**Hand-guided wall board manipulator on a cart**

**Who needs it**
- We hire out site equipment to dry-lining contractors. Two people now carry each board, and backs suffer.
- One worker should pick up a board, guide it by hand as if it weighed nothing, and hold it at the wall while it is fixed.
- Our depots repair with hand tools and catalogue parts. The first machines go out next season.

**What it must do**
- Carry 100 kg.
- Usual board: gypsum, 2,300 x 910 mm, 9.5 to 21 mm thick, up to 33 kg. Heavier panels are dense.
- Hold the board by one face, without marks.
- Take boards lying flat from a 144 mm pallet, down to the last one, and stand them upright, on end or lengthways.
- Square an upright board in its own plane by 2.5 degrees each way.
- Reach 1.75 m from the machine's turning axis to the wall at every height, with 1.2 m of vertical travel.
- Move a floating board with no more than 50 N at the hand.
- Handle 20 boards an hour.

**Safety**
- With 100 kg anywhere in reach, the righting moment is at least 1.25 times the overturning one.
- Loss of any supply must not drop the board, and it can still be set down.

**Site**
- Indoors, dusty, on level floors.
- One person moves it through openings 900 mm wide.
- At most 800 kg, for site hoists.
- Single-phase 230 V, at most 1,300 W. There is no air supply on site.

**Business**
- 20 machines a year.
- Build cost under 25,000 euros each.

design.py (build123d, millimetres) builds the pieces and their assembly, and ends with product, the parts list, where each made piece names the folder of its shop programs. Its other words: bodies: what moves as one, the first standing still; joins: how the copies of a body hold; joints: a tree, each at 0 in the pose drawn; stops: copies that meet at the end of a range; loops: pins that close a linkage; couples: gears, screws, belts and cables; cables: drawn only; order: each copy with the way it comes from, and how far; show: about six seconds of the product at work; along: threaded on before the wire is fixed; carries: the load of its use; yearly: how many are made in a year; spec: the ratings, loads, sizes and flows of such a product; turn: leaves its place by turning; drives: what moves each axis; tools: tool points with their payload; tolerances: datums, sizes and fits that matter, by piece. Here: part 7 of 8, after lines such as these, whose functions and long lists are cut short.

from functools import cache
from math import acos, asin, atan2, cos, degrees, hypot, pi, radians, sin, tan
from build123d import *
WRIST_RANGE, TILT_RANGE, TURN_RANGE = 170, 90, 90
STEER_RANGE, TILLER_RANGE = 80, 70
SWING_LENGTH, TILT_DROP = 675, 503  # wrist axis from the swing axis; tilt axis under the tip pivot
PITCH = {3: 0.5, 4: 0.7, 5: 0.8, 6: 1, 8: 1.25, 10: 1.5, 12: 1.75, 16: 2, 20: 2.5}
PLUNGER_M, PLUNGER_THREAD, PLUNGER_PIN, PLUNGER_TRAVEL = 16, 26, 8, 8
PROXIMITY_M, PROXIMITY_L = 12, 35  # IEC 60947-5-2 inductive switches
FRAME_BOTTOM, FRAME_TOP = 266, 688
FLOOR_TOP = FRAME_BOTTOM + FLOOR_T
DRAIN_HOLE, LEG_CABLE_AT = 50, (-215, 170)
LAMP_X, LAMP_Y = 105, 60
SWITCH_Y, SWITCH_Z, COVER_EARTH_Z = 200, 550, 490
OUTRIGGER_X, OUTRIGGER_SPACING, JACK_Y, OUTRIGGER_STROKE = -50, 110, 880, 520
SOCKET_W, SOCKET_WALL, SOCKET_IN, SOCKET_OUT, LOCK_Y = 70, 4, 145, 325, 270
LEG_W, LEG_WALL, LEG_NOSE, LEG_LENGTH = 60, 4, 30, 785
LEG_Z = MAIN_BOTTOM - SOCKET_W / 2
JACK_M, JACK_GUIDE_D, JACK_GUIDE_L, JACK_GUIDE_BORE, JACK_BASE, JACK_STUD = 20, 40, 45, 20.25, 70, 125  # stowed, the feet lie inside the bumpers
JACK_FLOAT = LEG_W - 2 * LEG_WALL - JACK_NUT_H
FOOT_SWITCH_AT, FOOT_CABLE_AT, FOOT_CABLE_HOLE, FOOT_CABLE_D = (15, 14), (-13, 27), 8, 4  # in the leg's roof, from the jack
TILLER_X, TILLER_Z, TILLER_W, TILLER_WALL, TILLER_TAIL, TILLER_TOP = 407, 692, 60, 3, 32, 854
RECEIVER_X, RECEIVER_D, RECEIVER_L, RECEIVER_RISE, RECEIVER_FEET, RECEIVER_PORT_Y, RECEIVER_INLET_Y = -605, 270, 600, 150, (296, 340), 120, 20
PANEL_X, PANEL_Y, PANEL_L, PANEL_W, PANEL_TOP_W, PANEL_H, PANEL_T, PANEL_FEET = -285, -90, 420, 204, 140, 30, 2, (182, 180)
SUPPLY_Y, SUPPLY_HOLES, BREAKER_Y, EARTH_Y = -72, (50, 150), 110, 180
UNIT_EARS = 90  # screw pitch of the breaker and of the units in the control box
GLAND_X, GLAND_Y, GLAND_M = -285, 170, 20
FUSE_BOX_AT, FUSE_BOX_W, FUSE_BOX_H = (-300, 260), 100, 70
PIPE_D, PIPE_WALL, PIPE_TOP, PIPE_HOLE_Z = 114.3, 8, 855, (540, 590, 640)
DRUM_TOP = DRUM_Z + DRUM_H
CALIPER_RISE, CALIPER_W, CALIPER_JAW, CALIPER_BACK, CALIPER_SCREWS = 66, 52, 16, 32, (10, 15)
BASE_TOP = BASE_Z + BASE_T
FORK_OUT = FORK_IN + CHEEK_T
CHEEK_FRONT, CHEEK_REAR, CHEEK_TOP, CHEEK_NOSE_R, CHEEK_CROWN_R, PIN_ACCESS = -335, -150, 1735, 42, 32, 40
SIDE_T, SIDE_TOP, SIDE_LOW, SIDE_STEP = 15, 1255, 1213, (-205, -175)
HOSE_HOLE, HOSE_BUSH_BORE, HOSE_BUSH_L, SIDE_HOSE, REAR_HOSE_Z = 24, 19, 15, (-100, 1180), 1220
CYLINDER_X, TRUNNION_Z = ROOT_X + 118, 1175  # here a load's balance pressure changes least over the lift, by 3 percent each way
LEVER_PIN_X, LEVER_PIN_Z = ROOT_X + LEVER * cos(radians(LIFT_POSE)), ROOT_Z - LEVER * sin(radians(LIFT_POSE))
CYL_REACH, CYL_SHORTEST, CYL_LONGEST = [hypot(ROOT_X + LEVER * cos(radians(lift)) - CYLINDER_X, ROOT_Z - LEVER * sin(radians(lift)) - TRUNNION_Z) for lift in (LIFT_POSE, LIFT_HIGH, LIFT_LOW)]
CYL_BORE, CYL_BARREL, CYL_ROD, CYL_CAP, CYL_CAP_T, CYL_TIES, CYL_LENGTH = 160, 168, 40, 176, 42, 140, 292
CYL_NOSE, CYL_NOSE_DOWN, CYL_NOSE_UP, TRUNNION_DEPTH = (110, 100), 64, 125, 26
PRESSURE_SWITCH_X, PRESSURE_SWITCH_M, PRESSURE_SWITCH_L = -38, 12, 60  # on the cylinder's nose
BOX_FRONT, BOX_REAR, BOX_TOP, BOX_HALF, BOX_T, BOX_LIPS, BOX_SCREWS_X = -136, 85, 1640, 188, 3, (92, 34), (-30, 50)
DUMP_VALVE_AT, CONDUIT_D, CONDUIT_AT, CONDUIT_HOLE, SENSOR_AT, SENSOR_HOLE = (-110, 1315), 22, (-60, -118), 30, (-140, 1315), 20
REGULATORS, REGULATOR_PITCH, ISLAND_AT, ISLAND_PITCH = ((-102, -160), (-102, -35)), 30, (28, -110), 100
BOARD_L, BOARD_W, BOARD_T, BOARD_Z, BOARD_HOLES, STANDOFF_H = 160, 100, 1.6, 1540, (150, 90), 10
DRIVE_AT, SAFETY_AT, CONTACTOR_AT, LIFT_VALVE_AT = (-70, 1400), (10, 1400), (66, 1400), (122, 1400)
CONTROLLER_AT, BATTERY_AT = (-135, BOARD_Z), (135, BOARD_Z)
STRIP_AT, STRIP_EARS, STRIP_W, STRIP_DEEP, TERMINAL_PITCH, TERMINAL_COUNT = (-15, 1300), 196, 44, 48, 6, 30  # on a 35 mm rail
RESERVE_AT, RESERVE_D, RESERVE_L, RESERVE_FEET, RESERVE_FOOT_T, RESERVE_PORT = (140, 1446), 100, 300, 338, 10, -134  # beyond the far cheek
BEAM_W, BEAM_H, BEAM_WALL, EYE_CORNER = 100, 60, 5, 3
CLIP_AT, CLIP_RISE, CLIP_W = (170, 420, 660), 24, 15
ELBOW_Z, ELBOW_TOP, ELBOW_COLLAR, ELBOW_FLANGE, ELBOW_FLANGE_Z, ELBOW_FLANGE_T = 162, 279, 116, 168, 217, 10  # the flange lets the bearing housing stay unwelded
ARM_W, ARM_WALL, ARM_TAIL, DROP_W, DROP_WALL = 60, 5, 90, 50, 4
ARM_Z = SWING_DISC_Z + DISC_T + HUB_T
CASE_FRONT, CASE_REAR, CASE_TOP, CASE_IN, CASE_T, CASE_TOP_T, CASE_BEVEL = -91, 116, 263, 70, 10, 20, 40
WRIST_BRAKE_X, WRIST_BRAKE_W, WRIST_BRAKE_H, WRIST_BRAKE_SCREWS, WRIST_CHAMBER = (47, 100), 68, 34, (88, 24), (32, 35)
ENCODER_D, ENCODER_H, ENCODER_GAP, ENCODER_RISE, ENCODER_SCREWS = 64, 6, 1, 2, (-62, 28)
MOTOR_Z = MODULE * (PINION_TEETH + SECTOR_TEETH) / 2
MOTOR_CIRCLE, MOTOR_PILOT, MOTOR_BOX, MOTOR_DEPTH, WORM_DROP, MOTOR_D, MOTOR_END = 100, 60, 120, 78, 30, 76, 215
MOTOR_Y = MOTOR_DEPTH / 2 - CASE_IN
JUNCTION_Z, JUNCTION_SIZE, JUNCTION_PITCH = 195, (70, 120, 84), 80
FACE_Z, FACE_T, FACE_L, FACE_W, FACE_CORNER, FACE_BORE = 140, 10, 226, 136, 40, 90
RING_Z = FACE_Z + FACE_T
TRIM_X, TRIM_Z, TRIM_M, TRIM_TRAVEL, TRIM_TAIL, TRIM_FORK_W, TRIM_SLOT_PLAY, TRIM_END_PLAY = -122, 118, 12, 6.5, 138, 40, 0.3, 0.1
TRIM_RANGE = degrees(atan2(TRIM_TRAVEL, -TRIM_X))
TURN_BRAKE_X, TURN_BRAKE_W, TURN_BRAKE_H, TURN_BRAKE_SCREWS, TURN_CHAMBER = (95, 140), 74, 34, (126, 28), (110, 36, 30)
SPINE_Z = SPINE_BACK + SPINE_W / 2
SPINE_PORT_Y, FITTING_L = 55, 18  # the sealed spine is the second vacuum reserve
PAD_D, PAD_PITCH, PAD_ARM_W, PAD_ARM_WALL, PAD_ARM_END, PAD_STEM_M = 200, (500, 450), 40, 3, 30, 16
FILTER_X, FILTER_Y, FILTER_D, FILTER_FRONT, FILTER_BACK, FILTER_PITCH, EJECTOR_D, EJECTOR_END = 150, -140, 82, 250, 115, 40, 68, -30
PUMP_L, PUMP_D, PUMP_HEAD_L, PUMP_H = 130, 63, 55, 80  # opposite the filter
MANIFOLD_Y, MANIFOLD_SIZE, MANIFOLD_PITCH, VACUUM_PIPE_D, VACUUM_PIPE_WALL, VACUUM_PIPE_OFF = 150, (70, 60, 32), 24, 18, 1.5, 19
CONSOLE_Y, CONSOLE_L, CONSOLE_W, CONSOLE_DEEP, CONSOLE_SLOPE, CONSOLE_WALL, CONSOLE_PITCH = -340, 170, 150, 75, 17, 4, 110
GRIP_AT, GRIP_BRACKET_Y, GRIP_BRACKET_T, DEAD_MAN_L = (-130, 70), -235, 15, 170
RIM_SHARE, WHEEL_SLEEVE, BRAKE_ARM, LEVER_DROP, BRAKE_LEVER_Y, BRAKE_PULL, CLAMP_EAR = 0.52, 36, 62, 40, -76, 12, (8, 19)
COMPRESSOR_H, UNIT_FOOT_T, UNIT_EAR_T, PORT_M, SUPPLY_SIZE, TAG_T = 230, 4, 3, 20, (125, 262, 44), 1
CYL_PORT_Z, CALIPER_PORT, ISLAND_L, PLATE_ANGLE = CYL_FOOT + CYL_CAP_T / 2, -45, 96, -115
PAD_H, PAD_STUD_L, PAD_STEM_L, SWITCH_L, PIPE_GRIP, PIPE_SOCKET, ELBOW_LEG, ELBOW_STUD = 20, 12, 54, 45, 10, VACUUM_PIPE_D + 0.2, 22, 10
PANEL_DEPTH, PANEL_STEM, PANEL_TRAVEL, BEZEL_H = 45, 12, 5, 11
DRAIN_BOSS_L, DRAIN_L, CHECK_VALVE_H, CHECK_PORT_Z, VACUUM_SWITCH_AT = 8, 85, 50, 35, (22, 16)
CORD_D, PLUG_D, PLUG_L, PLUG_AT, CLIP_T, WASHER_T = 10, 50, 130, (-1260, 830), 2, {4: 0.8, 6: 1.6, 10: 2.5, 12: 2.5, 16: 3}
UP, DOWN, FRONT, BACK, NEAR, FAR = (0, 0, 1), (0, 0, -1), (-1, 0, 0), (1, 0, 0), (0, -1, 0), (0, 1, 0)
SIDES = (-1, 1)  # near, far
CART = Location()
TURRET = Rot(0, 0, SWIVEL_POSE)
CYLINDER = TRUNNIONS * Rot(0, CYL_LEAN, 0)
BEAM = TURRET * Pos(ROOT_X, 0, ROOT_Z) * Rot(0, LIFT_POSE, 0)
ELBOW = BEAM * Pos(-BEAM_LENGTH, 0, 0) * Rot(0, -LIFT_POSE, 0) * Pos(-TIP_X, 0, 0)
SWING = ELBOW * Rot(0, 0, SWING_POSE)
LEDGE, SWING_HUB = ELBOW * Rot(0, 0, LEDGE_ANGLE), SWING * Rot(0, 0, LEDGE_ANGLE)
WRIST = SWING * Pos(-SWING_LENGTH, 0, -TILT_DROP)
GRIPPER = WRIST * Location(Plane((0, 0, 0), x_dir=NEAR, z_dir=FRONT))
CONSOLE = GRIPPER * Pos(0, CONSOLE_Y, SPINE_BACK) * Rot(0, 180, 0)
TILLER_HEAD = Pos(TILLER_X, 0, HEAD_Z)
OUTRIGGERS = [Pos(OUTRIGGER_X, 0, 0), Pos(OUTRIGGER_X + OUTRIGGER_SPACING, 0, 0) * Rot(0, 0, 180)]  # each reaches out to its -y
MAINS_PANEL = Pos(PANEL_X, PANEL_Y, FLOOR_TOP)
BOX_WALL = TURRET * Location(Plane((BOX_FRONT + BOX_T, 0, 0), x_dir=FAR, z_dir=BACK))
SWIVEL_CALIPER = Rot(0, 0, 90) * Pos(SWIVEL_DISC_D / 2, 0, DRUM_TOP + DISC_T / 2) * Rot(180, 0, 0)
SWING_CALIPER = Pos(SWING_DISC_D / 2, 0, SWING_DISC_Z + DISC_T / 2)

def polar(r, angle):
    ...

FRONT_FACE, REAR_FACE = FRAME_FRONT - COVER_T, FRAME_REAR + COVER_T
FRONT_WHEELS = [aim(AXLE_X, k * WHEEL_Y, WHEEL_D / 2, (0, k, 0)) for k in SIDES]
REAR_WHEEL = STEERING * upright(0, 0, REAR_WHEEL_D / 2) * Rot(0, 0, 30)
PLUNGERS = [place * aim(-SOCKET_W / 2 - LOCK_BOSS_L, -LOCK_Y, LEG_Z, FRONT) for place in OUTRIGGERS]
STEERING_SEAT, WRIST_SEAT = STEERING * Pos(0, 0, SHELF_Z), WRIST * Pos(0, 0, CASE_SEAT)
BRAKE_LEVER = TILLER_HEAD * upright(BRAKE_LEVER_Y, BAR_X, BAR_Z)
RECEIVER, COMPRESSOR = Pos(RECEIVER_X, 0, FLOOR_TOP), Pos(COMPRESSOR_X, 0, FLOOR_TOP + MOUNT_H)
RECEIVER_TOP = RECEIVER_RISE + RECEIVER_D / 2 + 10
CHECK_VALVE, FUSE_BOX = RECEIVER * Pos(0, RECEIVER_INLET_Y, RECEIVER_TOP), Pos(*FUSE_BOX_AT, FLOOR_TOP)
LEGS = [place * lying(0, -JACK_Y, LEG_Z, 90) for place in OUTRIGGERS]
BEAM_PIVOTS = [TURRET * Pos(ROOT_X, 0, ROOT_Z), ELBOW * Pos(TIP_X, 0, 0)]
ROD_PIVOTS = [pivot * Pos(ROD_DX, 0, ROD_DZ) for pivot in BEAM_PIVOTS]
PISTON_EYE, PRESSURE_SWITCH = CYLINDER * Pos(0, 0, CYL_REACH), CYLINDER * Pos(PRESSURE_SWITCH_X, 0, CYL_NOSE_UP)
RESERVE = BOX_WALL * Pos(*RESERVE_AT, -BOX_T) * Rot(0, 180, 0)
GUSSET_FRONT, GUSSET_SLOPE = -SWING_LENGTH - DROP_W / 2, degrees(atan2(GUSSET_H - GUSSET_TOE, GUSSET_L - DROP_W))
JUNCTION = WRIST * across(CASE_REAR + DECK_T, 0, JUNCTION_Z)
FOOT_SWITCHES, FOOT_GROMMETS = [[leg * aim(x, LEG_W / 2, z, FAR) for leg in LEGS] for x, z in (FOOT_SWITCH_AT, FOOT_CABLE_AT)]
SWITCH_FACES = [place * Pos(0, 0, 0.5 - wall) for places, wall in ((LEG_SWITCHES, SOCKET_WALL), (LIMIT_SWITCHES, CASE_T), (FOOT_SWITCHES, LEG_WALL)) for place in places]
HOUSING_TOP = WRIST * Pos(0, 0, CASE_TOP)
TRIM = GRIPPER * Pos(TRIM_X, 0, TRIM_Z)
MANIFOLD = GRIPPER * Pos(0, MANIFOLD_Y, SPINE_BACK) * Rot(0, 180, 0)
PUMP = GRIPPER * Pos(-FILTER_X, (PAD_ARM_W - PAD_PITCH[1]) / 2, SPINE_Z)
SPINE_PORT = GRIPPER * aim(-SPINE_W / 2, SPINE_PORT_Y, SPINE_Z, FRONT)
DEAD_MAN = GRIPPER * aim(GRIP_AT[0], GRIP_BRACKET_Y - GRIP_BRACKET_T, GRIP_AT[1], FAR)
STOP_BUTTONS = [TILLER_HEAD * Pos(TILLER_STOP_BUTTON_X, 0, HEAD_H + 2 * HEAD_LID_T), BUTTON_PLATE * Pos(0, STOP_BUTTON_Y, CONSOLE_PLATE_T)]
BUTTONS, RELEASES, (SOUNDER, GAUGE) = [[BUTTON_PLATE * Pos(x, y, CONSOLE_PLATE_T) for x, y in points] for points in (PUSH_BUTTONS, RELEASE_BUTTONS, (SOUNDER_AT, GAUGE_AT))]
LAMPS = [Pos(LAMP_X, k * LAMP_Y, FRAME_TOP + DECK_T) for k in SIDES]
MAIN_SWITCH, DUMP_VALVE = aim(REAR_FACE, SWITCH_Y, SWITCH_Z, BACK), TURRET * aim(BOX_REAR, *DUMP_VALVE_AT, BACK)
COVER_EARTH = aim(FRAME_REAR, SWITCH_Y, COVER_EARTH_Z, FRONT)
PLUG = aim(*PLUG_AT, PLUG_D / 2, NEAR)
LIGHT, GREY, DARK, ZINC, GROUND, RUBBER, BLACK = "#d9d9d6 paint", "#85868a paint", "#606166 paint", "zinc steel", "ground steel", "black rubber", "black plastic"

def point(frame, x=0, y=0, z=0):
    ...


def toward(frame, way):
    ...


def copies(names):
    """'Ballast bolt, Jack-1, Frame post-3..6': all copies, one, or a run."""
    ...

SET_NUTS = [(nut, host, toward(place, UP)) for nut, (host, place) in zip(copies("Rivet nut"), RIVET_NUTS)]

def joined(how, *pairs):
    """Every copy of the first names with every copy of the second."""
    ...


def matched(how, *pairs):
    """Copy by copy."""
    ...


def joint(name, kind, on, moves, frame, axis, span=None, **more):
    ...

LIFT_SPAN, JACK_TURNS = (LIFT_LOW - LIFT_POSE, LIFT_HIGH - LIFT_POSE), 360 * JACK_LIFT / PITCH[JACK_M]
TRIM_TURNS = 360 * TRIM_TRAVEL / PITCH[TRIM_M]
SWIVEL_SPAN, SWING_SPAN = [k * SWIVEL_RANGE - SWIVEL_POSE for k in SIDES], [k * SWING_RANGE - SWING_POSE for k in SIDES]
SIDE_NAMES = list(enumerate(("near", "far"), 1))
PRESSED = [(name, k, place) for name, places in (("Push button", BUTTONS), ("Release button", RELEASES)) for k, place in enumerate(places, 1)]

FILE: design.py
BODIES = {
    "cart": [],
    "turret": copies("Swivel spindle, Swivel cone, Swivel tab washer, Swivel nut, Swivel striker, Swivel striker screw, Brake caliper-1, Swivel caliper screw, Turret base, Turret screw, Turret cheek, Turret side, "
                     "Turret front web, Turret rear web, Turret end plate, Cheek rib, Pin boss-1..2, Trunnion pin, Beam pin-1, Rod pin-1, Keeper plate-1, Keeper plate-3, Keeper plate-5..6, "
                     "Keeper screw-1..2, Keeper screw-5..6, Keeper screw-9..12, Control box, Box screw, Box bracket, Box cover, Box cover screw, Box side screw, Standoff, Interlock board, Board screw, "
                     "Tilt drive, Stop contactor, Safety relay, Lift valve, Controller, Backup battery, Unit screw, Unit nut, Balance regulator, Valve island, Roof screw, Roof grommet, Sensor grommet, Floor grommet, Cheek grommet, Hose bush-4..6, "
                     "Terminal strip, Air reserve, Reserve screw, Dump valve, Dump valve nut"),
    "lift beam": copies("Lift beam, Beam eye, Lift lever, Needle bearing, Needle spacer, Needle seal, Grease nipple, Beam washer, Lever pin, Lever set screw, Conduit clip, Clip screw"),
    "levelling rod": copies("Levelling rod, Rod eye, Rod bearing, Rod seal, Rod nipple, Rod washer"),
    "cylinder": copies("Lift cylinder, Cylinder buffer, Cylinder pressure switch"), "piston": copies("Lift piston, Piston bearing, Piston seal, Piston nipple"),
    "elbow": copies("Elbow housing, Elbow ear, Elbow shield, Shield rib, Elbow crown, Pin boss-3..4, Beam pin-2, Rod pin-2, Keeper plate-2, Keeper plate-4, Keeper screw-3..4, Keeper screw-7..8, "
                    "Caliper ledge, Ledge screw, Brake caliper-2, Swing caliper screw, Swing stop, Swing stop washer, Swing stop screw, Swing cup, Swing seal"),
    "swing arm": copies("Swing spindle, Swing cone, Swing seal ring, Swing tab washer, Swing nut, Swing disc, Swing flange screw, Swing striker, Swing striker screw, Swing hub, Swing beam, Hub doubler, Hub cap, Drop tube, "
                        "Arm gusset, Head pad, Conduit bush, Wrist spindle, Wrist striker, Wrist disc, Encoder ring, Cartridge cone-3..4, Cartridge seal ring-3..4, Cartridge tab washer-2, Cartridge nut-2"),
    "gripper housing": copies("Housing top, Bearing cartridge-2, Cartridge cup-3..4, Wrist cartridge screw, Wrist stop post, Wrist stop screw, Wrist brake, Wrist brake screw, Housing motor side, Housing far side, Housing screw, "
                              "Housing front cover, Housing front screw, Housing rear cover, Housing rear screw, Junction box, Junction screw, Tilt gear motor, Motor screw, Tilt pin, Tilt cap, "
                              "Tilt pin screw, Tilt cap screw, Pinion guard, Guard washer, Guard screw, Encoder head, Encoder screw, Housing dowel, Sector guard, Hood washer, Hood screw, Hood nut, "
                              "Tilt stop, Tilt stop screw, Tilt switch, Switch nut-3..4"),
    "pinion": copies("Tilt motor shaft, Pinion key, Tilt pinion, Pinion set screw"),
    "yoke": copies("Yoke arm, Sector arm, Tilt sector, Sector screw, Sector dowel, Tilt bush, Yoke plate, Trim lug, Trim bush"),
    "trim screw": copies("Trim screw, Trim washer, Trim lock nut"), "trim nut": copies("Trim nut"),
    "face plate": copies("Face plate, Shoulder screw, Slide washer, Turntable outer ring, Outer ring screw, Turn striker, Turn buffer, Turn brake, Turn brake screw"),
    "pad frame": copies("Turntable inner ring, Inner ring screw, Index disc, Turn stop pin, Carrier plate, Carrier screw, Frame spine, Spine cap, Reserve tank, Tank cap, Tank boss, Pad arm, Stem sleeve, Handle arm, Handle bar, "
                        "Arm plug, Handle plug, Grip bracket, Dead-man grip, Grip screw, Suction pad, Pad stem, Stem nut, Vacuum filter, Filter screw, Ejector, Vacuum manifold, Manifold screw, Vacuum pipe, "
                        "Sealed rivet nut, Spine fitting, Vacuum pump, Pump screw, Tank elbow, Button box, Button box washer, Button box screw, Insert, Button plate, Button plate screw, Stop button-2, Stop button nut-2, Push button, Push button nut, "
                        "Release button, Release button nut, Sounder, Sounder nut, Vacuum gauge, Vacuum gauge dial, Vacuum gauge nut, Wall board"),
    "fork": copies("Kingpin, Fork crown, Fork leg, Cartridge cone-1..2, Cartridge seal ring-1..2, Cartridge tab washer-1, Cartridge nut-1, Rear brake plate, Rear axle, Rear axle nut, Steering column, Column cap, Column bolt, Column nut, Tiller clevis, "
                   "Tiller stop pin, Friction washer, Tiller bolt, Tiller nut"),
    "rear wheel": copies("Rear wheel centre, Rear tyre"),
    "tiller": copies("Tiller tube, Tiller sleeve, Tiller head floor, Tiller head, Tiller grommet, Tiller bar, Tiller lid, Tiller lid screw, Tiller grip, Brake lever clamp, Clamp screw, Stop button-1, Stop button nut-1"),
    "brake lever": copies("Brake lever"), "main switch": copies("Main switch knob"), "dump valve": copies("Dump valve knob"),
    **{f"{side} wheel": copies(f"Front wheel centre-{k}, Front tyre-{k}") for k, side in SIDE_NAMES},
    **{f"{side} leg": copies(f"Outrigger leg-{k}, Jack guide-{k}, Leg plug-{k}, Leg cable plug-{k}, Leg stop screw-{2 * k - 1}..{2 * k}, Foot switch-{k}, Switch nut-{k + 4}, Leg grommet-{k}") for k, side in SIDE_NAMES},
    **{f"{side} nut": copies(f"Jack nut-{k}") for k, side in SIDE_NAMES},
    **{f"{side} jack": copies(f"Jack-{k}") for k, side in SIDE_NAMES},
    **{f"{side} pin": copies(f"Index pin-{k}") for k, side in SIDE_NAMES},
    **{f"stop button {k}": copies(f"Stop button head-{k}") for k in (1, 2)},
    **{f"{name.lower()} {k}": copies(f"{name} cap-{k}") for name, k, _ in PRESSED}}
BODIES = {body: members + [nut for nut, host, _ in SET_NUTS if host in members] for body, members in BODIES.items()}

JOINTS = [
    joint("swivel", "hinge", "cart", "turret", Pos(0, 0, DRUM_TOP), UP, SWIVEL_SPAN, holds_by=copies("Brake caliper-1, Swivel disc")),
    joint("lift", "hinge", "turret", "lift beam", BEAM_PIVOTS[0], FAR, LIFT_SPAN),
    joint("level", "hinge", "lift beam", "elbow", BEAM_PIVOTS[1], NEAR, LIFT_SPAN),
    joint("rod", "hinge", "turret", "levelling rod", ROD_PIVOTS[0], FAR, LIFT_SPAN),
    joint("trunnion", "hinge", "turret", "cylinder", CYLINDER, FAR, (-4, 4)),
    joint("stroke", "slide", "cylinder", "piston", CYLINDER, UP, (CYL_SHORTEST - CYL_REACH, CYL_LONGEST - CYL_REACH)),
    joint("swing", "hinge", "elbow", "swing arm", ELBOW * Pos(0, 0, ELBOW_TOP), UP, SWING_SPAN, holds_by=copies("Brake caliper-2, Swing disc")),
    joint("wrist", "hinge", "swing arm", "gripper housing", WRIST_SEAT, UP, (-WRIST_RANGE, WRIST_RANGE), holds_by=copies("Wrist brake, Wrist disc"),
          after={"tilt": TILT_RANGE}),  # at any other tilt the controller shuts its brake (90 N m) at 110 degrees, short of where a board meets the arm
    joint("tilt", "hinge", "gripper housing", "yoke", WRIST, NEAR, (0, TILT_RANGE)),
    joint("pinion", "hinge", "gripper housing", "pinion", WRIST * Pos(0, 0, MOTOR_Z), NEAR),
    joint("trim screw", "hinge", "yoke", "trim screw", TRIM, FAR, (-TRIM_TURNS, TRIM_TURNS)),  # its thread locks itself
    joint("trim nut", "slide", "yoke", "trim nut", TRIM, FAR, (-TRIM_TRAVEL, TRIM_TRAVEL)),
    joint("trim", "hinge", "yoke", "face plate", GRIPPER * Pos(0, 0, FACE_Z), UP, (-TRIM_RANGE, TRIM_RANGE)),
    joint("turn", "hinge", "face plate", "pad frame", GRIPPER * Pos(0, 0, RING_Z), UP, (0, TURN_RANGE), holds_by=copies("Turn brake, Index disc"),
          after={"tilt": TILT_RANGE}),  # its brake (170 N m) opens only with the board flat, where the weight doesn't turn it
    joint("steering", "hinge", "cart", "fork", STEERING_SEAT, UP, (-STEER_RANGE, STEER_RANGE)),
    joint("rear wheel", "hinge", "fork", "rear wheel", REAR_WHEEL, DOWN),
    joint("tiller", "hinge", "fork", "tiller", Pos(TILLER_X, 0, TILLER_Z), FAR, (0, TILLER_RANGE), holds_by=copies("Friction washer-1, Tiller tube")),
    joint("parking brake", "hinge", "tiller", "brake lever", BRAKE_LEVER * Pos(0, -LEVER_DROP, 0), FRONT, (0, BRAKE_PULL),
          holds_by=copies("Brake lever, Brake lever clamp")),
    joint("main switch", "hinge", "cart", "main switch", MAIN_SWITCH, UP, (0, 90), holds_by=copies("Main switch knob, Main switch")),
    joint("dump valve", "slide", "turret", "dump valve", DUMP_VALVE, DOWN, (0, PANEL_TRAVEL), holds_by=copies("Dump valve knob, Dump valve")),
    *[joint(f"{side} wheel", "hinge", "cart", f"{side} wheel", Pos(FRONT_WHEELS[k - 1].position), FAR) for k, side in SIDE_NAMES],
    *[joint(f"{side} lock", "slide", "cart", f"{side} pin", PLUNGERS[k - 1], UP, (0, PLUNGER_TRAVEL), holds_by=copies(f"Index pin-{k}, Index plunger-{k}")) for k, side in SIDE_NAMES],
    *[joint(f"{side} outrigger", "slide", "cart", f"{side} leg", OUTRIGGERS[k - 1] * Pos(0, -SOCKET_OUT, LEG_Z), FAR, (0, OUTRIGGER_STROKE),
            after={f"{side} lock": PLUNGER_TRAVEL, f"{side} jack": JACK_TURNS}, holds_by=copies(f"Index pin-{k}, Outrigger leg-{k}")) for k, side in SIDE_NAMES],
    *[joint(f"{side} nut", "slide", f"{side} leg", f"{side} nut", LEGS[k - 1], NEAR, (0, JACK_FLOAT), after={f"{side} jack": JACK_TURNS}, holds_by="load")
      for k, side in SIDE_NAMES],  # the floor's load on the jack presses its nut against the leg's roof; wound up, the jack lets the nut drop
    *[joint(f"{side} jack", "screw", f"{side} nut", f"{side} jack", OUTRIGGERS[k - 1] * Pos(0, -JACK_Y, LEG_Z - LEG_W / 2), UP, (0, JACK_TURNS), pitch=PITCH[JACK_M]) for k, side in SIDE_NAMES],
    *[joint(f"stop button {k}", "slide", on, f"stop button {k}", STOP_BUTTONS[k - 1], DOWN, (0, PANEL_TRAVEL), holds_by=copies(f"Stop button head-{k}, Stop button-{k}"))
      for k, on in enumerate(("tiller", "pad frame"), 1)],
    *[joint(f"{name.lower()} {k}", "slide", "pad frame", f"{name.lower()} {k}", place, DOWN, (0, PANEL_TRAVEL), holds_by=copies(f"{name} cap-{k}, {name}-{k}")) for name, k, place in PRESSED]]

JOINS = [
    *joined("weld", ("Main rail", "Cross beam, Bottom cross rail, Floor plate, Steering shelf"), ("Bottom rail", "Bottom cross rail"), ("Top rail", "Top cross rail"),
            ("Frame post-7..8", "Bottom cross rail-1, Top cross rail-1"), ("Pedestal pad", "Floor plate, Pedestal pipe, Pedestal rib"), ("Pedestal pipe", "Pedestal rib, Pedestal head"),
            *[(f"Bottom rail-{k}, Top rail-{k}", f"Frame post-{k}, Frame post-{k + 2}, Frame post-{k + 4}") for k in (1, 2)],
            ("Board rest", "Rest stay"), ("Fork crown", "Kingpin, Fork leg"), ("Column cap", "Steering column, Tiller clevis"), ("Tiller head floor", "Tiller tube, Tiller head"), ("Tiller head", "Tiller bar"),
            ("Tiller tube", "Tiller sleeve"), ("Wrist spindle", "Wrist striker, Wrist disc"), ("Levelling rod", "Rod eye"),
            ("Turret base", "Turret cheek, Turret side, Turret front web, Turret rear web, Turret end plate"), ("Turret cheek", "Turret front web, Turret rear web"), ("Turret side", "Turret end plate"),
            ("Control box", "Box bracket"), ("Lift beam", "Beam eye"), ("Beam eye-1", "Lift lever"), ("Elbow crown", "Elbow ear, Elbow shield"), ("Elbow shield", "Elbow ear, Shield rib"),
            ("Yoke plate", "Yoke arm, Sector arm, Trim lug"),
            ("Swing beam", "Swing hub, Hub doubler, Hub cap, Drop tube"), ("Hub doubler", "Swing hub, Hub cap"), ("Drop tube", "Arm gusset, Wrist spindle"),
            ("Frame spine", "Carrier plate, Tank cap-1, Spine cap, Tank boss-2, Pad arm, Handle arm, Grip bracket"), ("Reserve tank", "Tank cap, Tank boss-1")),
    *matched("weld", ("Axle bracket", "Main rail"), ("Axle bracket", "Stub axle"), ("Outrigger socket", "Main rail"), ("Outrigger socket", "Cross beam"), ("Outrigger socket", "Lock boss"),
             ("Outrigger leg", "Jack guide"), ("Turret cheek", "Turret side"), ("Turret cheek", "Cheek rib"), ("Turret cheek, Elbow ear", "Pin boss"), ("Handle arm", "Handle bar"),
             ("Pad arm", "Stem sleeve")),
    *joined("press", ("Bearing cartridge-1", "Cartridge cup-1..2"), ("Bearing cartridge-2", "Cartridge cup-3..4"), ("Kingpin", "Cartridge cone-1..2"), ("Wrist spindle", "Cartridge cone-3..4"),
            ("Swivel drum", "Swivel cup, Swivel seal"), ("Swivel spindle", "Swivel cone"), ("Elbow housing", "Swing cup, Swing seal"), ("Swing spindle", "Swing cone"),
            ("Beam eye-1", "Needle bearing-1..2, Needle seal-1..2"), ("Beam eye-2", "Needle bearing-3..4, Needle seal-3..4"), ("Tiller clevis", "Tiller stop pin"), ("Tiller bar", "Tiller grip"),
            ("Rod eye-1", "Rod bearing-1..2, Rod seal-1..2"), ("Rod eye-2", "Rod bearing-3..4, Rod seal-3..4"), ("Lift piston", "Piston bearing, Piston seal"), ("Yoke plate", "Trim bush"),
            ("Lift cylinder", "Cylinder buffer"),
            ("Turn striker", "Face plate, Turn buffer"), ("Index disc", "Turn stop pin"), ("Housing top", "Housing dowel"),
            ("Yoke arm", "Tilt bush-1"), ("Sector arm, Tilt sector", "Tilt bush-2, Sector dowel")),
    *joined("press", ("Button box", "Insert"), ("Swing beam", "Conduit bush"), ("Pedestal pipe", "Hose bush-1..3"), ("Rear cover", "Rear grommet"), ("Floor plate", "Floor bush"),
            ("Tiller head floor", "Tiller grommet"), ("Control box", "Roof grommet, Sensor grommet, Floor grommet"), ("Turret cheek-1", "Cheek grommet")),
    *matched("press", ("Outrigger leg", "Leg plug"), ("Outrigger leg", "Leg cable plug"), ("Outrigger leg", "Leg grommet"),
             ("Handle bar, Handle bar", "Handle plug"), ("Pad arm, Handle arm", "Arm plug"), ("Turret side, Turret rear web", "Hose bush-4..6")),
    *matched("glue", ("Bottom rail", "Side bumper")),
    *joined("glue", ("Bottom cross rail-1", "End bumper-1..2"), ("Bottom cross rail-2", "End bumper-3..4"), ("Swivel drum", "Rating plate"), ("Front lid", "Lid rib, Lid edge"), ("Arm gusset", "Head pad"), ("Wrist spindle", "Encoder ring")),
    *[[host, nut, "crimp"] for nut, host, _ in SET_NUTS], *joined("crimp", ("Frame spine", "Sealed rivet nut")),
    *joined("clamp", ("Brake lever clamp", "Tiller bar"))]


# ================================================================ cables and hoses
def run(d, finish, *legs):
    """Each leg is a body, its frame, and the points with their directions in that frame."""
    return {"d": d, "finish": finish, "through": [[body, point(frame, *at), toward(frame, way)] for body, frame, *stops in legs for at, way in zip(stops[::2], stops[1::2])]}


AIR = "#2e2e32 plastic"
CLIP_LINE = -BEAM_W / 2 - CLIP_T - CONDUIT_D / 2
ARM_MIDDLE, BOARD_TOP = ARM_Z + ARM_W / 2, STANDOFF_H + BOARD_T
STEM_END = SPINE_Z + PAD_ARM_W / 2 - PAD_STEM_L - 8
TERMINALS = (SUPPLY_Y + SUPPLY_SIZE[1] / 2 - 22, PANEL_H + SUPPLY_SIZE[2])  # the glands on the supply's terminal box
UNIT_END = UNIT_EARS / 2 - 7  # a wall unit's terminals, from its middle
STRIP_TOP, UNITS_BOTTOM = STRIP_AT[1] + STRIP_W / 2, SAFETY_AT[1] - UNIT_END
COIL_X, COIL_D, COIL_PITCH, COIL_TURNS = -78, 30, 8, 12  # each foot switch's spiral lead lies beside its leg's way, and follows the leg's stroke
GLANDS = [(x, y, FUSE_BOX_H) for y in (-40, -24, -8, 8, 24, 40) for x in (-11, 11)]  # on the fuse box


def along_the_arm(off):
    """From the control box's roof, past the column and up the beam's clips; off: to the near side of the conduit."""
    return [("turret", TURRET, (-138, -120 - off, 1775), FRONT, (-215, -125 - off, 1690), DOWN, (-222, -125 - off, 1545), DOWN, (-330, -125 - off, 1445), FRONT, (-436, -110 - off, 1590), (-0.1, 0.1, 1)),
            ("lift beam", BEAM, *[value for s in CLIP_AT for value in ((-s, CLIP_LINE - off, CLIP_RISE), FRONT)])]


def to_the_floor_bush(k, x, y):
    """A switch's cable under the chassis, up through the floor at x, y from the bush's middle, and on to the fuse box's gland k."""
    at = (LEG_CABLE_AT[0] + x, LEG_CABLE_AT[1] + y)
    return [("cart", CART, (*at, FRAME_BOTTOM - 12), UP, (*at, FLOOR_TOP + 10), UP, (at[0] - 10, at[1] + 20 + 4 * k, 365), (-0.4, 0.4, 1)), ("cart", FUSE_BOX, GLANDS[k], DOWN)]


def spiral_lead(n):
    """From a foot switch into its leg, out at the leg's inner end, and through its coil."""
    leg, end = f"{SIDE_NAMES[n][1]} leg", LEG_LENGTH - LEG_NOSE
    coil = [value for k in range(4 * COIL_TURNS + 1) for x, z in [polar(COIL_D / 2, 90 * k)]
            for value in ((COIL_X + x, COIL_PITCH * k / 4 - 40, LEG_Z + z), (-z, COIL_PITCH / (2 * pi), x))]
    (x0, z0), (x1, z1) = FOOT_SWITCH_AT, FOOT_CABLE_AT
    return [(leg, SWITCH_FACES[4 + n], (0, 0, PROXIMITY_L), UP), (leg, LEGS[n], ((x0 + x1) / 2, LEG_W / 2 + PROXIMITY_L + 12, (z0 + z1) / 2), (x1 - x0, 0, z1 - z0)),
            (leg, FOOT_GROMMETS[n], (0, 0, PROXIMITY_L - 3), DOWN, (0, 0, -LEG_WALL - 4), DOWN),
            (leg, LEGS[n], (0, 0, 80), UP, (0, 0, end - 20), UP, (0, 0, end + 10), UP), ("cart", OUTRIGGERS[n], (COIL_X + COIL_D / 2 + 20, -55, LEG_Z - 22), (-1, 0.5, 0), *coil)]


def round_the_far_rail(rise):
    return ("cart", CART, (178, 240, 208 - rise), FAR, (165, 312, 210 - rise), FAR, (110, 318, 240 - rise), FRONT, (-140, 318, 240 - rise), FRONT, (-205, 295, 208 - rise), NEAR, (-215, 225, 206 - rise), NEAR)


CONDUIT = [("turret", BOX_WALL, (-95, BOARD_Z, 95), (-0.6, 1, 0)), ("turret", TURRET, (*CONDUIT_AT, BOX_TOP - 20), UP, (*CONDUIT_AT, BOX_TOP + 55), UP), *along_the_arm(0),
           ("elbow", ELBOW, (168, -165, 30), (0, -1, 0.7), (160, -278, 200), UP),  # this bow gives the swing its slack
           ("swing arm", SWING, (185, -115, ARM_MIDDLE - 28), (-0.1, 1, 0.45), (ARM_TAIL + 8, 0, ARM_MIDDLE), FRONT, (GUSSET_FRONT - 3, 0, ARM_MIDDLE), FRONT,
            (GUSSET_FRONT - 78, 12, ARM_MIDDLE - 130), DOWN, (-SWING_LENGTH, 60, ARM_MIDDLE - 345), (1, 0, -0.75)), ("gripper housing", WRIST, (175, 25, 345), DOWN)]

# Supply rails
#   230 V, 6 A: plug with its 30 mA trip, cord, main switch, breaker; from there the compressor (3.5 A, through the receiver's pressure switch) and the 24 V supply.
#   Each of these is sealed. The cord's earth has its own screw, and a lead to the rear cover.
#   24 V, 20 A: from the supply to the cart's fuse box. There 1 A feeds each deck lamp, and 20 A the feed (2.5 mm2) up the hollow spindle to the control box's terminal strip;
#   from the strip, the stop contactor, and through 6.3 A the backup supply.
#   24 V backed up, 3.8 A for half an hour: interlock board (2 A fuse) with controller, safety relay, valves, sensors and sounder; on the strip, 3.15 A for the vacuum pump
#   and 1 A for the switches of legs and feet. Without mains a board stays gripped, and can still be lowered.
#   Main switch: one auxiliary contact opens the stop circuit, the other shuts the backup supply down; only while a board is gripped does the controller keep that on, for pump and alarm.
#   Air: compressor, braided PTFE hose, check valve, receiver (8 to 10 bar); the pressure switch vents that hose, so the motor starts unloaded. Filter regulator (7 bar), one hose up the spindle.
#   Ahead of the dump valve a branch feeds the ejector through the second regulator (5 bar). Behind it lie the first regulator (6.5 bar, the overload limit of 125 kg), which feeds the lift valve,
#   and, through its check valve, the 2 l reserve, which feeds the brakes and pilots: if the hose fails, the rod lock still opens to lower the board.
#   Vacuum: two circuits, each on one diagonal pair of pads, with its own source, check valve, reserve and switch: the ejector with the spine (1.3 l), and the pump with the tank (0.6 l).
#   At -72 kPa either pair alone holds twice the rated load upright. Gypsum board leaks: on it both sources run on, and keep -30 to -50 kPa.
# Drives and inputs
#   Safety relay: two channels through the main switch, both stop buttons and the switches of both legs and both feet; the contactor's mirror contact, and the reset button.
#   The cart's share meets in the fuse box, and rises in the signal cable (12 cores); the gripper's comes down the conduit. Both end on the terminal strip, which has a lead to the relay.
#   The relay's output alone feeds the contactor's coil, the pilot of the cylinder's check valve and, through the board, the brakes. The vacuum stays on.
#   Rod lock and four brakes: springs apply them. Air opens them while the dead-man grip is held and the controller finds the cylinder's pressure where it has set it.
#   The controller reads the grip's second contact and the brakes' feed, and shuts them if either is stuck or the beam runs faster than 30 degrees a second, or 10 near its buffers.
#   Lift cylinder: the lift valve sets its rod side, 2.8 bar empty and 5.8 bar with 100 kg. Gripping changes nothing. The up button raises the pressure until the stroke
#   sensor sees the board float. That load is kept: as the beam moves, the controller scales the pressure by the stroke, from a table of the lever's arm, so the board floats at every height.
#   The down button lowers the board at a creep, and takes the pressure back to empty only once the board is borne.
#   Release: only then, with the grip let go, the cylinder's pressure switch (on the board's J5) closed and both shrouded buttons pressed, do the two blow-off valves open. The arm stays balanced.
#   Vacuum switches, in series: under -30 kPa in either circuit, and without mains or air, the sounder warns and the up button is dead; lowering stays free. At -78 kPa each source rests, and at -74 it runs again.
#   For a load over 40 kg the controller, which reads their analogue outputs, opens the same line at the bus node under a level that rises with the load, to -72 kPa at 100 kg.
#   Tilt motor (16 A peak) and its encoder: stop contactor, tilt drive, and one cable through the conduit. The controller ends the tilt at the two tilt switches,
#   and sets a board upright only with the beam high enough and the wrist within 110 degrees.
#   Tilt switches, wrist encoder, buttons, both vacuum readings, and the valves of wrist and turn brake: the junction box's bus node, whose pair runs by conduit and strip to the controller.
#   Stop, reset and pump have cores of their own to the strip; grip, release, vacuum and sounder go on from there to the board's J6.
CABLES = [
    run(CORD_D, RUBBER, ("cart", PLUG, (0, 0, PLUG_L), UP), ("cart", CART, (-1235, 430, 5), (0.25, -1, 0), (-1080, 240, 5), BACK, (-470, 230, 5), BACK, (GLAND_X, GLAND_Y, 190), UP, (GLAND_X, GLAND_Y, 300), UP,
                                                             (-170, 185, 490), (1, 0, 0.3)), ("cart", MAIN_SWITCH, (0, 0, -PANEL_DEPTH), UP)),
    run(3, "green plastic", ("cart", CART, (GLAND_X + 6.5, GLAND_Y, FLOOR_TOP), UP, (-250, 140, 312), NEAR), ("cart", MAINS_PANEL, (20, EARTH_Y, PANEL_H + 2.5), FRONT)),
    run(3, "green plastic", ("cart", MAINS_PANEL, (20, EARTH_Y, PANEL_H + 2.5), BACK), ("cart", CART, (-190, 130, 420), (0.5, 0.2, 1), (120, 165, 450), BACK), ("cart", COVER_EARTH, (20, 0, 2.5), FRONT)),
    run(8, RUBBER, ("cart", CART, (REAR_FACE - 35, SWITCH_Y - 10, SWITCH_Z), NEAR, (60, 150, 530), FRONT, (-200, 90, 470), (-1, -0.6, -0.5)), ("cart", MAINS_PANEL, (10, BREAKER_Y + 10, PANEL_H + 75), DOWN)),
    run(7, RUBBER, ("cart", MAINS_PANEL, (-20, BREAKER_Y - 27, PANEL_H + 25), NEAR, (-20, SUPPLY_Y + SUPPLY_SIZE[1] / 2, PANEL_H + 25), NEAR)),
    run(8, RUBBER, ("cart", MAINS_PANEL, (-10, BREAKER_Y - 10, PANEL_H + 75), UP), ("cart", CART, (-400, -70, 570), (-1, -0.4, 0.4)), ("cart", RECEIVER, (35, -RECEIVER_PORT_Y, RECEIVER_TOP + 30), FRONT)),
    run(8, RUBBER, ("cart", RECEIVER, (-35, -RECEIVER_PORT_Y, RECEIVER_TOP + 30), FRONT), ("cart", COMPRESSOR, (95, -20, 200), DOWN, (66, 0, 80), FRONT)),
    # to and from the fuse box: supply, feed, signal cable, main switch, lamps, tiller, legs, feet
    run(10, RUBBER, ("cart", MAINS_PANEL, (-26, *TERMINALS), UP), ("cart", CART, (-325, 90, 450), FAR), ("cart", FUSE_BOX, GLANDS[0], DOWN)),
    run(10, RUBBER, ("cart", FUSE_BOX, GLANDS[2], UP), ("cart", CART, (-260, 110, 520), (0.5, -1, 0.3), (-110, 0, PIPE_HOLE_Z[0]), BACK, (-45, 0, PIPE_HOLE_Z[0]), BACK, (12, 20, 600), UP, (-4.5, 7, 870), UP),
        ("turret", TURRET, (-4.5, 7, BASE_TOP), UP, (-5, 32, SIDE_TOP), UP), ("turret", BOX_WALL, (62, STRIP_AT[1] + 8, STRIP_DEEP), DOWN)),
    run(8, RUBBER, ("cart", FUSE_BOX, GLANDS[4], UP), ("cart", CART, (-270, 150, 610), (0.5, -1, 0.3), (-110, 0, PIPE_HOLE_Z[2]), BACK, (-45, 0, PIPE_HOLE_Z[2]), BACK, (16, 2, 700), UP, (7, 5, 870), UP),
        ("turret", TURRET, (7, 5, BASE_TOP), UP, (10, 18, SIDE_TOP), UP, (-30, 36, STRIP_TOP), FRONT), ("turret", BOX_WALL, (44, STRIP_AT[1] + 12, STRIP_DEEP), DOWN)),
    run(5, RUBBER, ("cart", CART, (REAR_FACE - 35, SWITCH_Y + 10, SWITCH_Z), FAR, (80, 290, 530), FRONT, (-200, 300, 480), (-1, 0, -0.4)), ("cart", FUSE_BOX, GLANDS[11], DOWN)),
    *[run(5, RUBBER, ("cart", FUSE_BOX, GLANDS[gland], UP), ("cart", CART, *way), ("cart", lamp, (0, 0, -PANEL_DEPTH), UP))
      for gland, lamp, way in zip((6, 8), LAMPS, (((-200, 235, 560), (1, -0.3, 0.2), (60, 130, 560), (0.5, -1, 0), (LAMP_X, 0, 575), NEAR), ((-200, 255, 585), (1, -0.3, 0.2), (55, 145, 590), (0.6, -1, 0))))],
    run(6, RUBBER, ("tiller", STOP_BUTTONS[0], (0, 0, -PANEL_DEPTH), DOWN), ("tiller", TILLER_HEAD, (0, 0, 5), DOWN), ("tiller", CART, (TILLER_X - 16, 0, TILLER_Z), DOWN, (TILLER_X - 16, 0, TILLER_Z - 40), DOWN),
        ("cart", CART, (330, 90, 520), (-1, 0.3, 0), (REAR_FACE + 20, SWITCH_Y / 2, SWITCH_Z), FRONT, (REAR_FACE - 30, SWITCH_Y / 2, SWITCH_Z), FRONT, (-170, 270, 500), (-1, 0.3, -0.3)),
        ("cart", FUSE_BOX, GLANDS[9], DOWN)),
    run(4, RUBBER, ("cart", SWITCH_FACES[0], (0, 0, PROXIMITY_L), UP), ("cart", CART, (-200, -80, 205), FAR, (-219, 110, 205), FAR), *to_the_floor_bush(1, -4, -4)),
    run(4, RUBBER, ("cart", SWITCH_FACES[1], (0, 0, PROXIMITY_L), UP), round_the_far_rail(0), *to_the_floor_bush(5, -4, 4)),
    run(FOOT_CABLE_D, RUBBER, *spiral_lead(0), ("cart", CART, (-150, 75, 205), (-1, 0.5, 0)), *to_the_floor_bush(3, 4, -4)),
    run(FOOT_CABLE_D, RUBBER, *spiral_lead(1), ("cart", CART, (135, -40, 232), FAR, (140, 110, 232), FAR), round_the_far_rail(6), *to_the_floor_bush(7, 4, 4)),
    # in the control box: from the terminal strip to contactor, safety relay, backup supply, controller and the board's J6
    *[run(d, RUBBER, ("turret", BOX_WALL, (x, STRIP_TOP, 35), FAR, (x, UNITS_BOTTOM, 35), FAR)) for d, x in ((8, CONTACTOR_AT[0] - 12), (7, SAFETY_AT[0] + 10))],
    run(6, RUBBER, ("turret", BOX_WALL, (70, STRIP_TOP, 25), FAR, (92.2, UNITS_BOTTOM, 25), FAR, (92.2, UNITS_BOTTOM + 2 * UNIT_END, 25), FAR, (BATTERY_AT[0] - 32, BATTERY_AT[1] - UNIT_END, 25), FAR)),
    run(5, RUBBER, ("turret", BOX_WALL, (-100, STRIP_TOP, 20), FAR, (-123, UNITS_BOTTOM, 20), FAR, (CONTROLLER_AT[0] + 12, CONTROLLER_AT[1] - UNIT_END, 20), FAR)),
    run(8, RUBBER, ("turret", BOX_WALL, (-19, STRIP_TOP, 38), FAR, (-19, UNITS_BOTTOM + 2 * UNIT_END, 42), FAR, (-28, BOARD_Z - 55, 56), FAR, (-35, BOARD_Z - 22, BOARD_TOP), DOWN)),
    run(8, RUBBER, ("turret", BOX_WALL, (CONTACTOR_AT[0] - 12, CONTACTOR_AT[1] + UNIT_END, 20), FAR, (5, 1476, 20), FRONT, (DRIVE_AT[0] + 25, DRIVE_AT[1] + UNIT_END, 20), NEAR)),
    run(6, RUBBER, ("turret", BOX_WALL, (BATTERY_AT[0] - 45, BATTERY_AT[1] - 20, 70), FRONT, (58, BOARD_Z - 40, BOARD_TOP), DOWN)),
    run(5, RUBBER, ("turret", BOX_WALL, (SAFETY_AT[0] + 22.5, SAFETY_AT[1], 40), BACK, (CONTACTOR_AT[0] - 22.5, CONTACTOR_AT[1], 40), BACK)),
    run(7, RUBBER, ("turret", BOX_WALL, (SAFETY_AT[0] + 8, SAFETY_AT[1] + UNIT_END, 60), FAR, (18, BOARD_Z - 40, BOARD_TOP), DOWN)),
    run(7, RUBBER, ("turret", BOX_WALL, (CONTROLLER_AT[0] + 20, CONTROLLER_AT[1] - 15, 55), UP, (-80, BOARD_Z - 50, 78), (1, -0.5, 0), (-50, BOARD_Z - 40, BOARD_TOP), DOWN)),
    run(6, RUBBER, ("turret", BOX_WALL, (CONTROLLER_AT[0] + 25, CONTROLLER_AT[1] - UNIT_END, 22), NEAR, (DRIVE_AT[0] - 25, DRIVE_AT[1] + UNIT_END, 22), NEAR)),
    run(5, RUBBER, ("turret", BOX_WALL, (CONTROLLER_AT[0] - 10, CONTROLLER_AT[1] - 15, 55), UP, (0, 1462, 135), BACK, (LIFT_VALVE_AT[0] + 12, LIFT_VALVE_AT[1] + 15, 70), DOWN)),
    run(8, RUBBER, ("turret", BOX_WALL, (30, BOARD_Z + 38, BOARD_TOP), UP), ("turret", TURRET, (ISLAND_AT[0] - 15, ISLAND_AT[1] + 15, BOX_TOP), UP)),

    run(4, RUBBER, ("cylinder", PRESSURE_SWITCH, (0, 0, PRESSURE_SWITCH_L), UP), ("turret", TURRET, (LEVER_PIN_X - 10, -45, 1450), UP, (LEVER_PIN_X - 10, -45, LEVER_PIN_Z - 22), UP,
                                                                                     (LEVER_PIN_X - 10, -FORK_OUT, LEVER_PIN_Z), NEAR, (-236, -105, 1450), DOWN,
                                                                                     (BOX_FRONT - 12, SENSOR_AT[0], SENSOR_AT[1] - 4.5), BACK, (BOX_FRONT + 15, SENSOR_AT[0], SENSOR_AT[1] - 4.5), BACK, (-55, -140, 1420), UP),
        ("turret", BOX_WALL, (-100, BOARD_Z + 12, 72), (1, 0.3, 0), (-70, BOARD_Z, BOARD_TOP), DOWN)),  # to the board's J5
    run(7, RUBBER, ("cylinder", CYLINDER, (0, -36, CYL_NOSE_UP), UP), ("turret", TURRET, (LEVER_PIN_X, -44, 1400), UP, (LEVER_PIN_X, -44, LEVER_PIN_Z - 26), UP,
                                                                        (LEVER_PIN_X, -FORK_OUT, LEVER_PIN_Z - 2), NEAR, (-225, -105, 1450), DOWN,
                                                                        (BOX_FRONT - 12, SENSOR_AT[0], SENSOR_AT[1] + 2.5), BACK, (BOX_FRONT + 15, SENSOR_AT[0], SENSOR_AT[1] + 2.5), BACK, (-85, -140, 1400), UP),
        ("turret", BOX_WALL, (CONTROLLER_AT[0] - 10, CONTROLLER_AT[1] - UNIT_END, 28), FAR)),
    # the conduit carries the motor's cable; the gripper's cores and its air line in it are not drawn
    run(CONDUIT_D, RUBBER, ("turret", BOX_WALL, (-68, STRIP_AT[1], STRIP_DEEP), UP, (-68, STRIP_AT[1] + 75, STRIP_DEEP + 70), FAR), *CONDUIT, ("gripper housing", JUNCTION, (20, JUNCTION_SIZE[2] / 2, 40), NEAR)),
    run(8, RUBBER, ("turret", BOX_WALL, (DRIVE_AT[0] - 25, DRIVE_AT[1], 45), UP), *CONDUIT,
        ("gripper housing", WRIST, (MOTOR_END - 12, 50, JUNCTION_Z), DOWN, (MOTOR_END - 12, MOTOR_Y + MOTOR_D / 2, MOTOR_Z - WORM_DROP), NEAR)),
    run(20, RUBBER, ("gripper housing", JUNCTION, (-JUNCTION_SIZE[1] / 2, 20, 35), FRONT), ("gripper housing", WRIST, (130, -215, 135), (-0.3, -0.5, -1), (50, -235, -20), (-1, 0.5, -0.7)),
        ("pad frame", GRIPPER, (FILTER_X, FILTER_Y + EJECTOR_D / 2, 70), (0, -1, 0.9))),
    run(8, RUBBER, ("pad frame", GRIPPER, (FILTER_X, FILTER_Y - EJECTOR_D / 2, 60), NEAR), ("pad frame", CONSOLE, (-CONSOLE_W / 2 - 15, 0, 25), BACK, (-CONSOLE_W / 2 + 10, 0, 25), BACK),
        ("pad frame", BUTTONS[0], (0, 0, -PANEL_DEPTH), BACK)),
    run(5, RUBBER, ("pad frame", DEAD_MAN, (0, 0, -DEAD_MAN_L), DOWN), ("pad frame", GRIPPER, (GRIP_AT[0], -400, 150), FAR), ("pad frame", CONSOLE, (CONSOLE_W / 2 + 10, 0, 25), FRONT, (CONSOLE_W / 2 - 10, 0, 25), FRONT),
        ("pad frame", BUTTONS[5], (0, 0, -PANEL_DEPTH), FRONT)),
    *[run(3, RUBBER, ("pad frame", first, (0, 0, 4 - PANEL_DEPTH), way), ("pad frame", second, (0, 0, 4 - PANEL_DEPTH), way))
      for line, way in (([SOUNDER, BUTTONS[0], BUTTONS[3], RELEASES[0]], NEAR), ([STOP_BUTTONS[1], BUTTONS[1], BUTTONS[4], BUTTONS[6]], NEAR), ([BUTTONS[2], BUTTONS[5], RELEASES[1]], NEAR), (BUTTONS[:3], BACK))
      for first, second in zip(line, line[1:])],
    run(4, RUBBER, ("gripper housing", HOUSING_TOP, (ENCODER_SCREWS[0] + 8, ENCODER_SCREWS[1] + 6, 4), FAR, (-25, 60, 4), BACK, (CASE_REAR - 5, 52, 4), BACK), ("gripper housing", JUNCTION, (48, JUNCTION_SIZE[2] / 2, 18), NEAR)),
    *[run(4, RUBBER, ("gripper housing", face, (0, 0, PROXIMITY_L), UP), ("gripper housing", WRIST, (95, 122 + 4 * k, 110), (0.5, -0.2, 1)), ("gripper housing", JUNCTION, (JUNCTION_SIZE[1] / 2, -20, 30 - 8 * k), FRONT))
      for k, face in zip(SIDES, SWITCH_FACES[2:4])],
    run(5, RUBBER, ("pad frame", MANIFOLD, (-VACUUM_SWITCH_AT[0] - 8, VACUUM_SWITCH_AT[1], MANIFOLD_SIZE[2] + SWITCH_L - 6), FRONT), ("pad frame", GRIPPER, (140, 120, 114), (1, -1, 0), (178, 0, 112), NEAR, (FILTER_X, FILTER_Y + 17, FILTER_BACK - 8), NEAR)),
    run(5, RUBBER, ("pad frame", PUMP, (PUMP_L / 2, 8 + PUMP_D / 2, -15), BACK), ("pad frame", GRIPPER, (0, -175, 165), (1, 0, -0.6), (FILTER_X - EJECTOR_D / 2, FILTER_Y, 80), BACK)),
    # air and vacuum; the hoses end at their ports without their push-in fittings
    run(12, "stainless steel", ("cart", COMPRESSOR, (0, 130, COMPRESSOR_H - 12), FAR), ("cart", CART, (-805, 215, 555), (1, 0, 0.5), (-725, 110, 600), NEAR), ("cart", CHECK_VALVE, (-25, 0, CHECK_PORT_Z - 4), BACK)),
    run(6, AIR, ("cart", CHECK_VALVE, (0, -22, CHECK_PORT_Z), NEAR), ("cart", RECEIVER, (0, 45 - RECEIVER_PORT_Y, RECEIVER_TOP + CHECK_PORT_Z), NEAR)),  # unloader line
    run(12, AIR, ("cart", RECEIVER, (26, RECEIVER_PORT_Y, RECEIVER_TOP + 30), BACK), ("cart", CART, (-120, 0, PIPE_HOLE_Z[1]), BACK, (-48, 0, PIPE_HOLE_Z[1]), BACK, (12, -18, 652), UP, (0, -8, 870), UP),
        ("turret", TURRET, (0, -8, BASE_TOP), UP, (-15, -5, SIDE_TOP), UP, (-5, -60, DUMP_VALVE_AT[1]), NEAR), ("turret", DUMP_VALVE, (0, 0, -PANEL_DEPTH), UP)),
    *[run(6, AIR, ("turret", RESERVE, (5 * k, RESERVE_PORT, -20), DOWN), ("turret", TURRET, (48, 100 - 8 * k, 1400), (0, -0.6, 1), (45, -8 * k, 1520), (0, -1, 0.6), (ISLAND_AT[0], ISLAND_AT[1] - 4 * k, BOX_TOP), UP))
      for k in SIDES],  # to the air reserve and back
    # from the dump valve's outlet and inlet to the island; to each regulator and back; to the lift valve, and on to the cylinder; to the conduit's air line; to rod lock and pilot
    *[run(10, AIR, ("turret", TURRET, (BOX_REAR - back, DUMP_VALVE_AT[0], DUMP_VALVE_AT[1] + 10), UP, (ISLAND_AT[0] + 16, ISLAND_AT[1] + off, BOX_TOP), UP)) for back, off in ((22, 8), (38, -8))],
    *[run(8, AIR, ("turret", TURRET, (ISLAND_AT[0] - 35, ISLAND_AT[1] + k * 45 + port * 10, BOX_TOP + 13), FRONT, (x + 25, y + port * 12, BOX_TOP + 20), FRONT)) for k, (x, y) in zip(SIDES, REGULATORS) for port in SIDES],
    run(10, AIR, ("turret", TURRET, (ISLAND_AT[0], ISLAND_AT[1] - 18, BOX_TOP), DOWN, (30, 10, 1450), FAR), ("turret", BOX_WALL, (LIFT_VALVE_AT[0] - 12, LIFT_VALVE_AT[1] + 10, 70), DOWN)),
    run(14, "#cfcfcb plastic", ("turret", BOX_WALL, (LIFT_VALVE_AT[0], LIFT_VALVE_AT[1] - 12, 70), UP),
        ("turret", TURRET, (5, 55, 1365), (-0.2, -1, -0.4), (-45, -10, SIDE_TOP + 10), DOWN, (SIDE_HOSE[0] + 2, -FORK_OUT + 2, SIDE_HOSE[1]), NEAR,
         (SIDE_HOSE[0], -FORK_OUT - SIDE_T - 4, SIDE_HOSE[1]), NEAR, (-195, -135, 1080), (-0.2, 0, -1)), ("cylinder", CYLINDER, (0, -CYL_CAP / 2 - 18, CYL_PORT_Z + 14), DOWN)),
    run(8, AIR, ("turret", TURRET, (ISLAND_AT[0] - 14, ISLAND_AT[1] - 14, BOX_TOP), DOWN), ("turret", BOX_WALL, (-95, BOARD_Z - 5, 106), (0.3, 0, -1))),
    *[run(6, AIR, ("turret", TURRET, (ISLAND_AT[0] - 18, ISLAND_AT[1] + 4 * k, BOX_TOP), DOWN, (-62, 4 + 4 * k, SIDE_TOP + 5), DOWN, (CHEEK_REAR + 20, 4 * k, REAR_HOSE_Z), FRONT, (CHEEK_REAR - 8, 4 * k, REAR_HOSE_Z), FRONT),
          ("cylinder", CYLINDER, (CYL_NOSE[0] / 2, 8 * k, REAR_HOSE_Z - TRUNNION_Z), FRONT)) for k in SIDES],
    run(6, AIR, ("turret", TURRET, (ISLAND_AT[0], ISLAND_AT[1] + 20, BOX_TOP), DOWN, (10, -25, 1420), (-0.1, 0.3, -1), (-48, 28, SIDE_TOP + 5), (-0.4, 0.1, -1), (SIDE_HOSE[0], FORK_OUT - 4, SIDE_HOSE[1]), FAR, (SIDE_HOSE[0], FORK_OUT + SIDE_T + 6, SIDE_HOSE[1]), FAR,
                 (-45, 225, 1125), (1, 0.2, -0.6)), ("turret", TURRET * SWIVEL_CALIPER, (CALIPER_BACK + 14, 0, CALIPER_PORT), FRONT)),
    run(6, AIR, ("turret", TURRET, (ISLAND_AT[0] - 30, ISLAND_AT[1] - 30, BOX_TOP + 60), UP), *along_the_arm(17), ("elbow", ELBOW, (165, -65, 150), UP, (190, 30, 250), FAR),
        ("elbow", LEDGE * SWING_CALIPER, (CALIPER_BACK + 14, 0, CALIPER_PORT), FRONT)),
    run(6, AIR, ("gripper housing", JUNCTION, (-25, JUNCTION_SIZE[2] / 2, 48), FAR), ("gripper housing", HOUSING_TOP, (WRIST_BRAKE_X[1] + WRIST_CHAMBER[1], 0, WRIST_BRAKE_H / 2), FRONT)),
    run(6, AIR, ("gripper housing", JUNCTION, (-JUNCTION_SIZE[1] / 2, -22, 20), FRONT), ("gripper housing", WRIST, (118, -108, 70), DOWN, (20, -112, -45), FRONT), ("face plate", GRIPPER, (TURN_CHAMBER[0], 0, RING_Z - TURN_CHAMBER[2]), UP)),
    run(4, AIR, ("pad frame", GRIPPER, (-12, MANIFOLD_Y - MANIFOLD_SIZE[1] / 2, 176), (-1, -0.3, 0), (-140, 20, 178), NEAR, (-125, -140, 172), NEAR, (-115, -300, 168), NEAR),
        ("pad frame", CONSOLE, (CONSOLE_W / 2 + 6, 3, 27), FRONT, (CONSOLE_W / 2 - 8, 3, 27), FRONT), ("pad frame", GAUGE, (0, -10, 6 - PANEL_DEPTH), FAR)),
    run(12, AIR, ("pad frame", GRIPPER, (FILTER_X, FILTER_Y + FILTER_D / 2, 150), FAR, (165, 50, 160), (-0.4, 1, 0), (MANIFOLD_SIZE[0] / 2, MANIFOLD_Y - 15, 168), FRONT)),
    run(10, AIR, ("pad frame", PUMP, (-35, PUMP_H, -15), FAR), ("pad frame", GRIPPER, (-180, -20, 168), FAR, (-140, 100, 163), (0.8, 1, 0), (-MANIFOLD_SIZE[0] / 2, MANIFOLD_Y - 12, 163), BACK)),
    run(10, AIR, ("pad frame", SPINE_PORT, (0, 0, FITTING_L), UP), ("pad frame", GRIPPER, (-85, 92, 195), (0, 1, -0.6), (-MANIFOLD_SIZE[0] / 2, MANIFOLD_Y - 22, 178), BACK)),
    *[run(10, AIR, ("pad frame", GRIPPER, (k * MANIFOLD_SIZE[0] / 2, MANIFOLD_Y + 16, 170), (k, 0, 0), (k * 190, 210, 125), (k, 0.3, 0), (k * PAD_PITCH[0] / 2, PAD_PITCH[1] / 2, STEM_END), UP)) for k in SIDES],
    *[run(10, AIR, ("pad frame", GRIPPER, (k * MANIFOLD_SIZE[0] / 2, MANIFOLD_Y, 170), (k, 0, 0), (k * 225, 0, 165), NEAR, (k * 245, -170, 122), NEAR, (k * PAD_PITCH[0] / 2, -PAD_PITCH[1] / 2, STEM_END), UP))
      for k in SIDES],
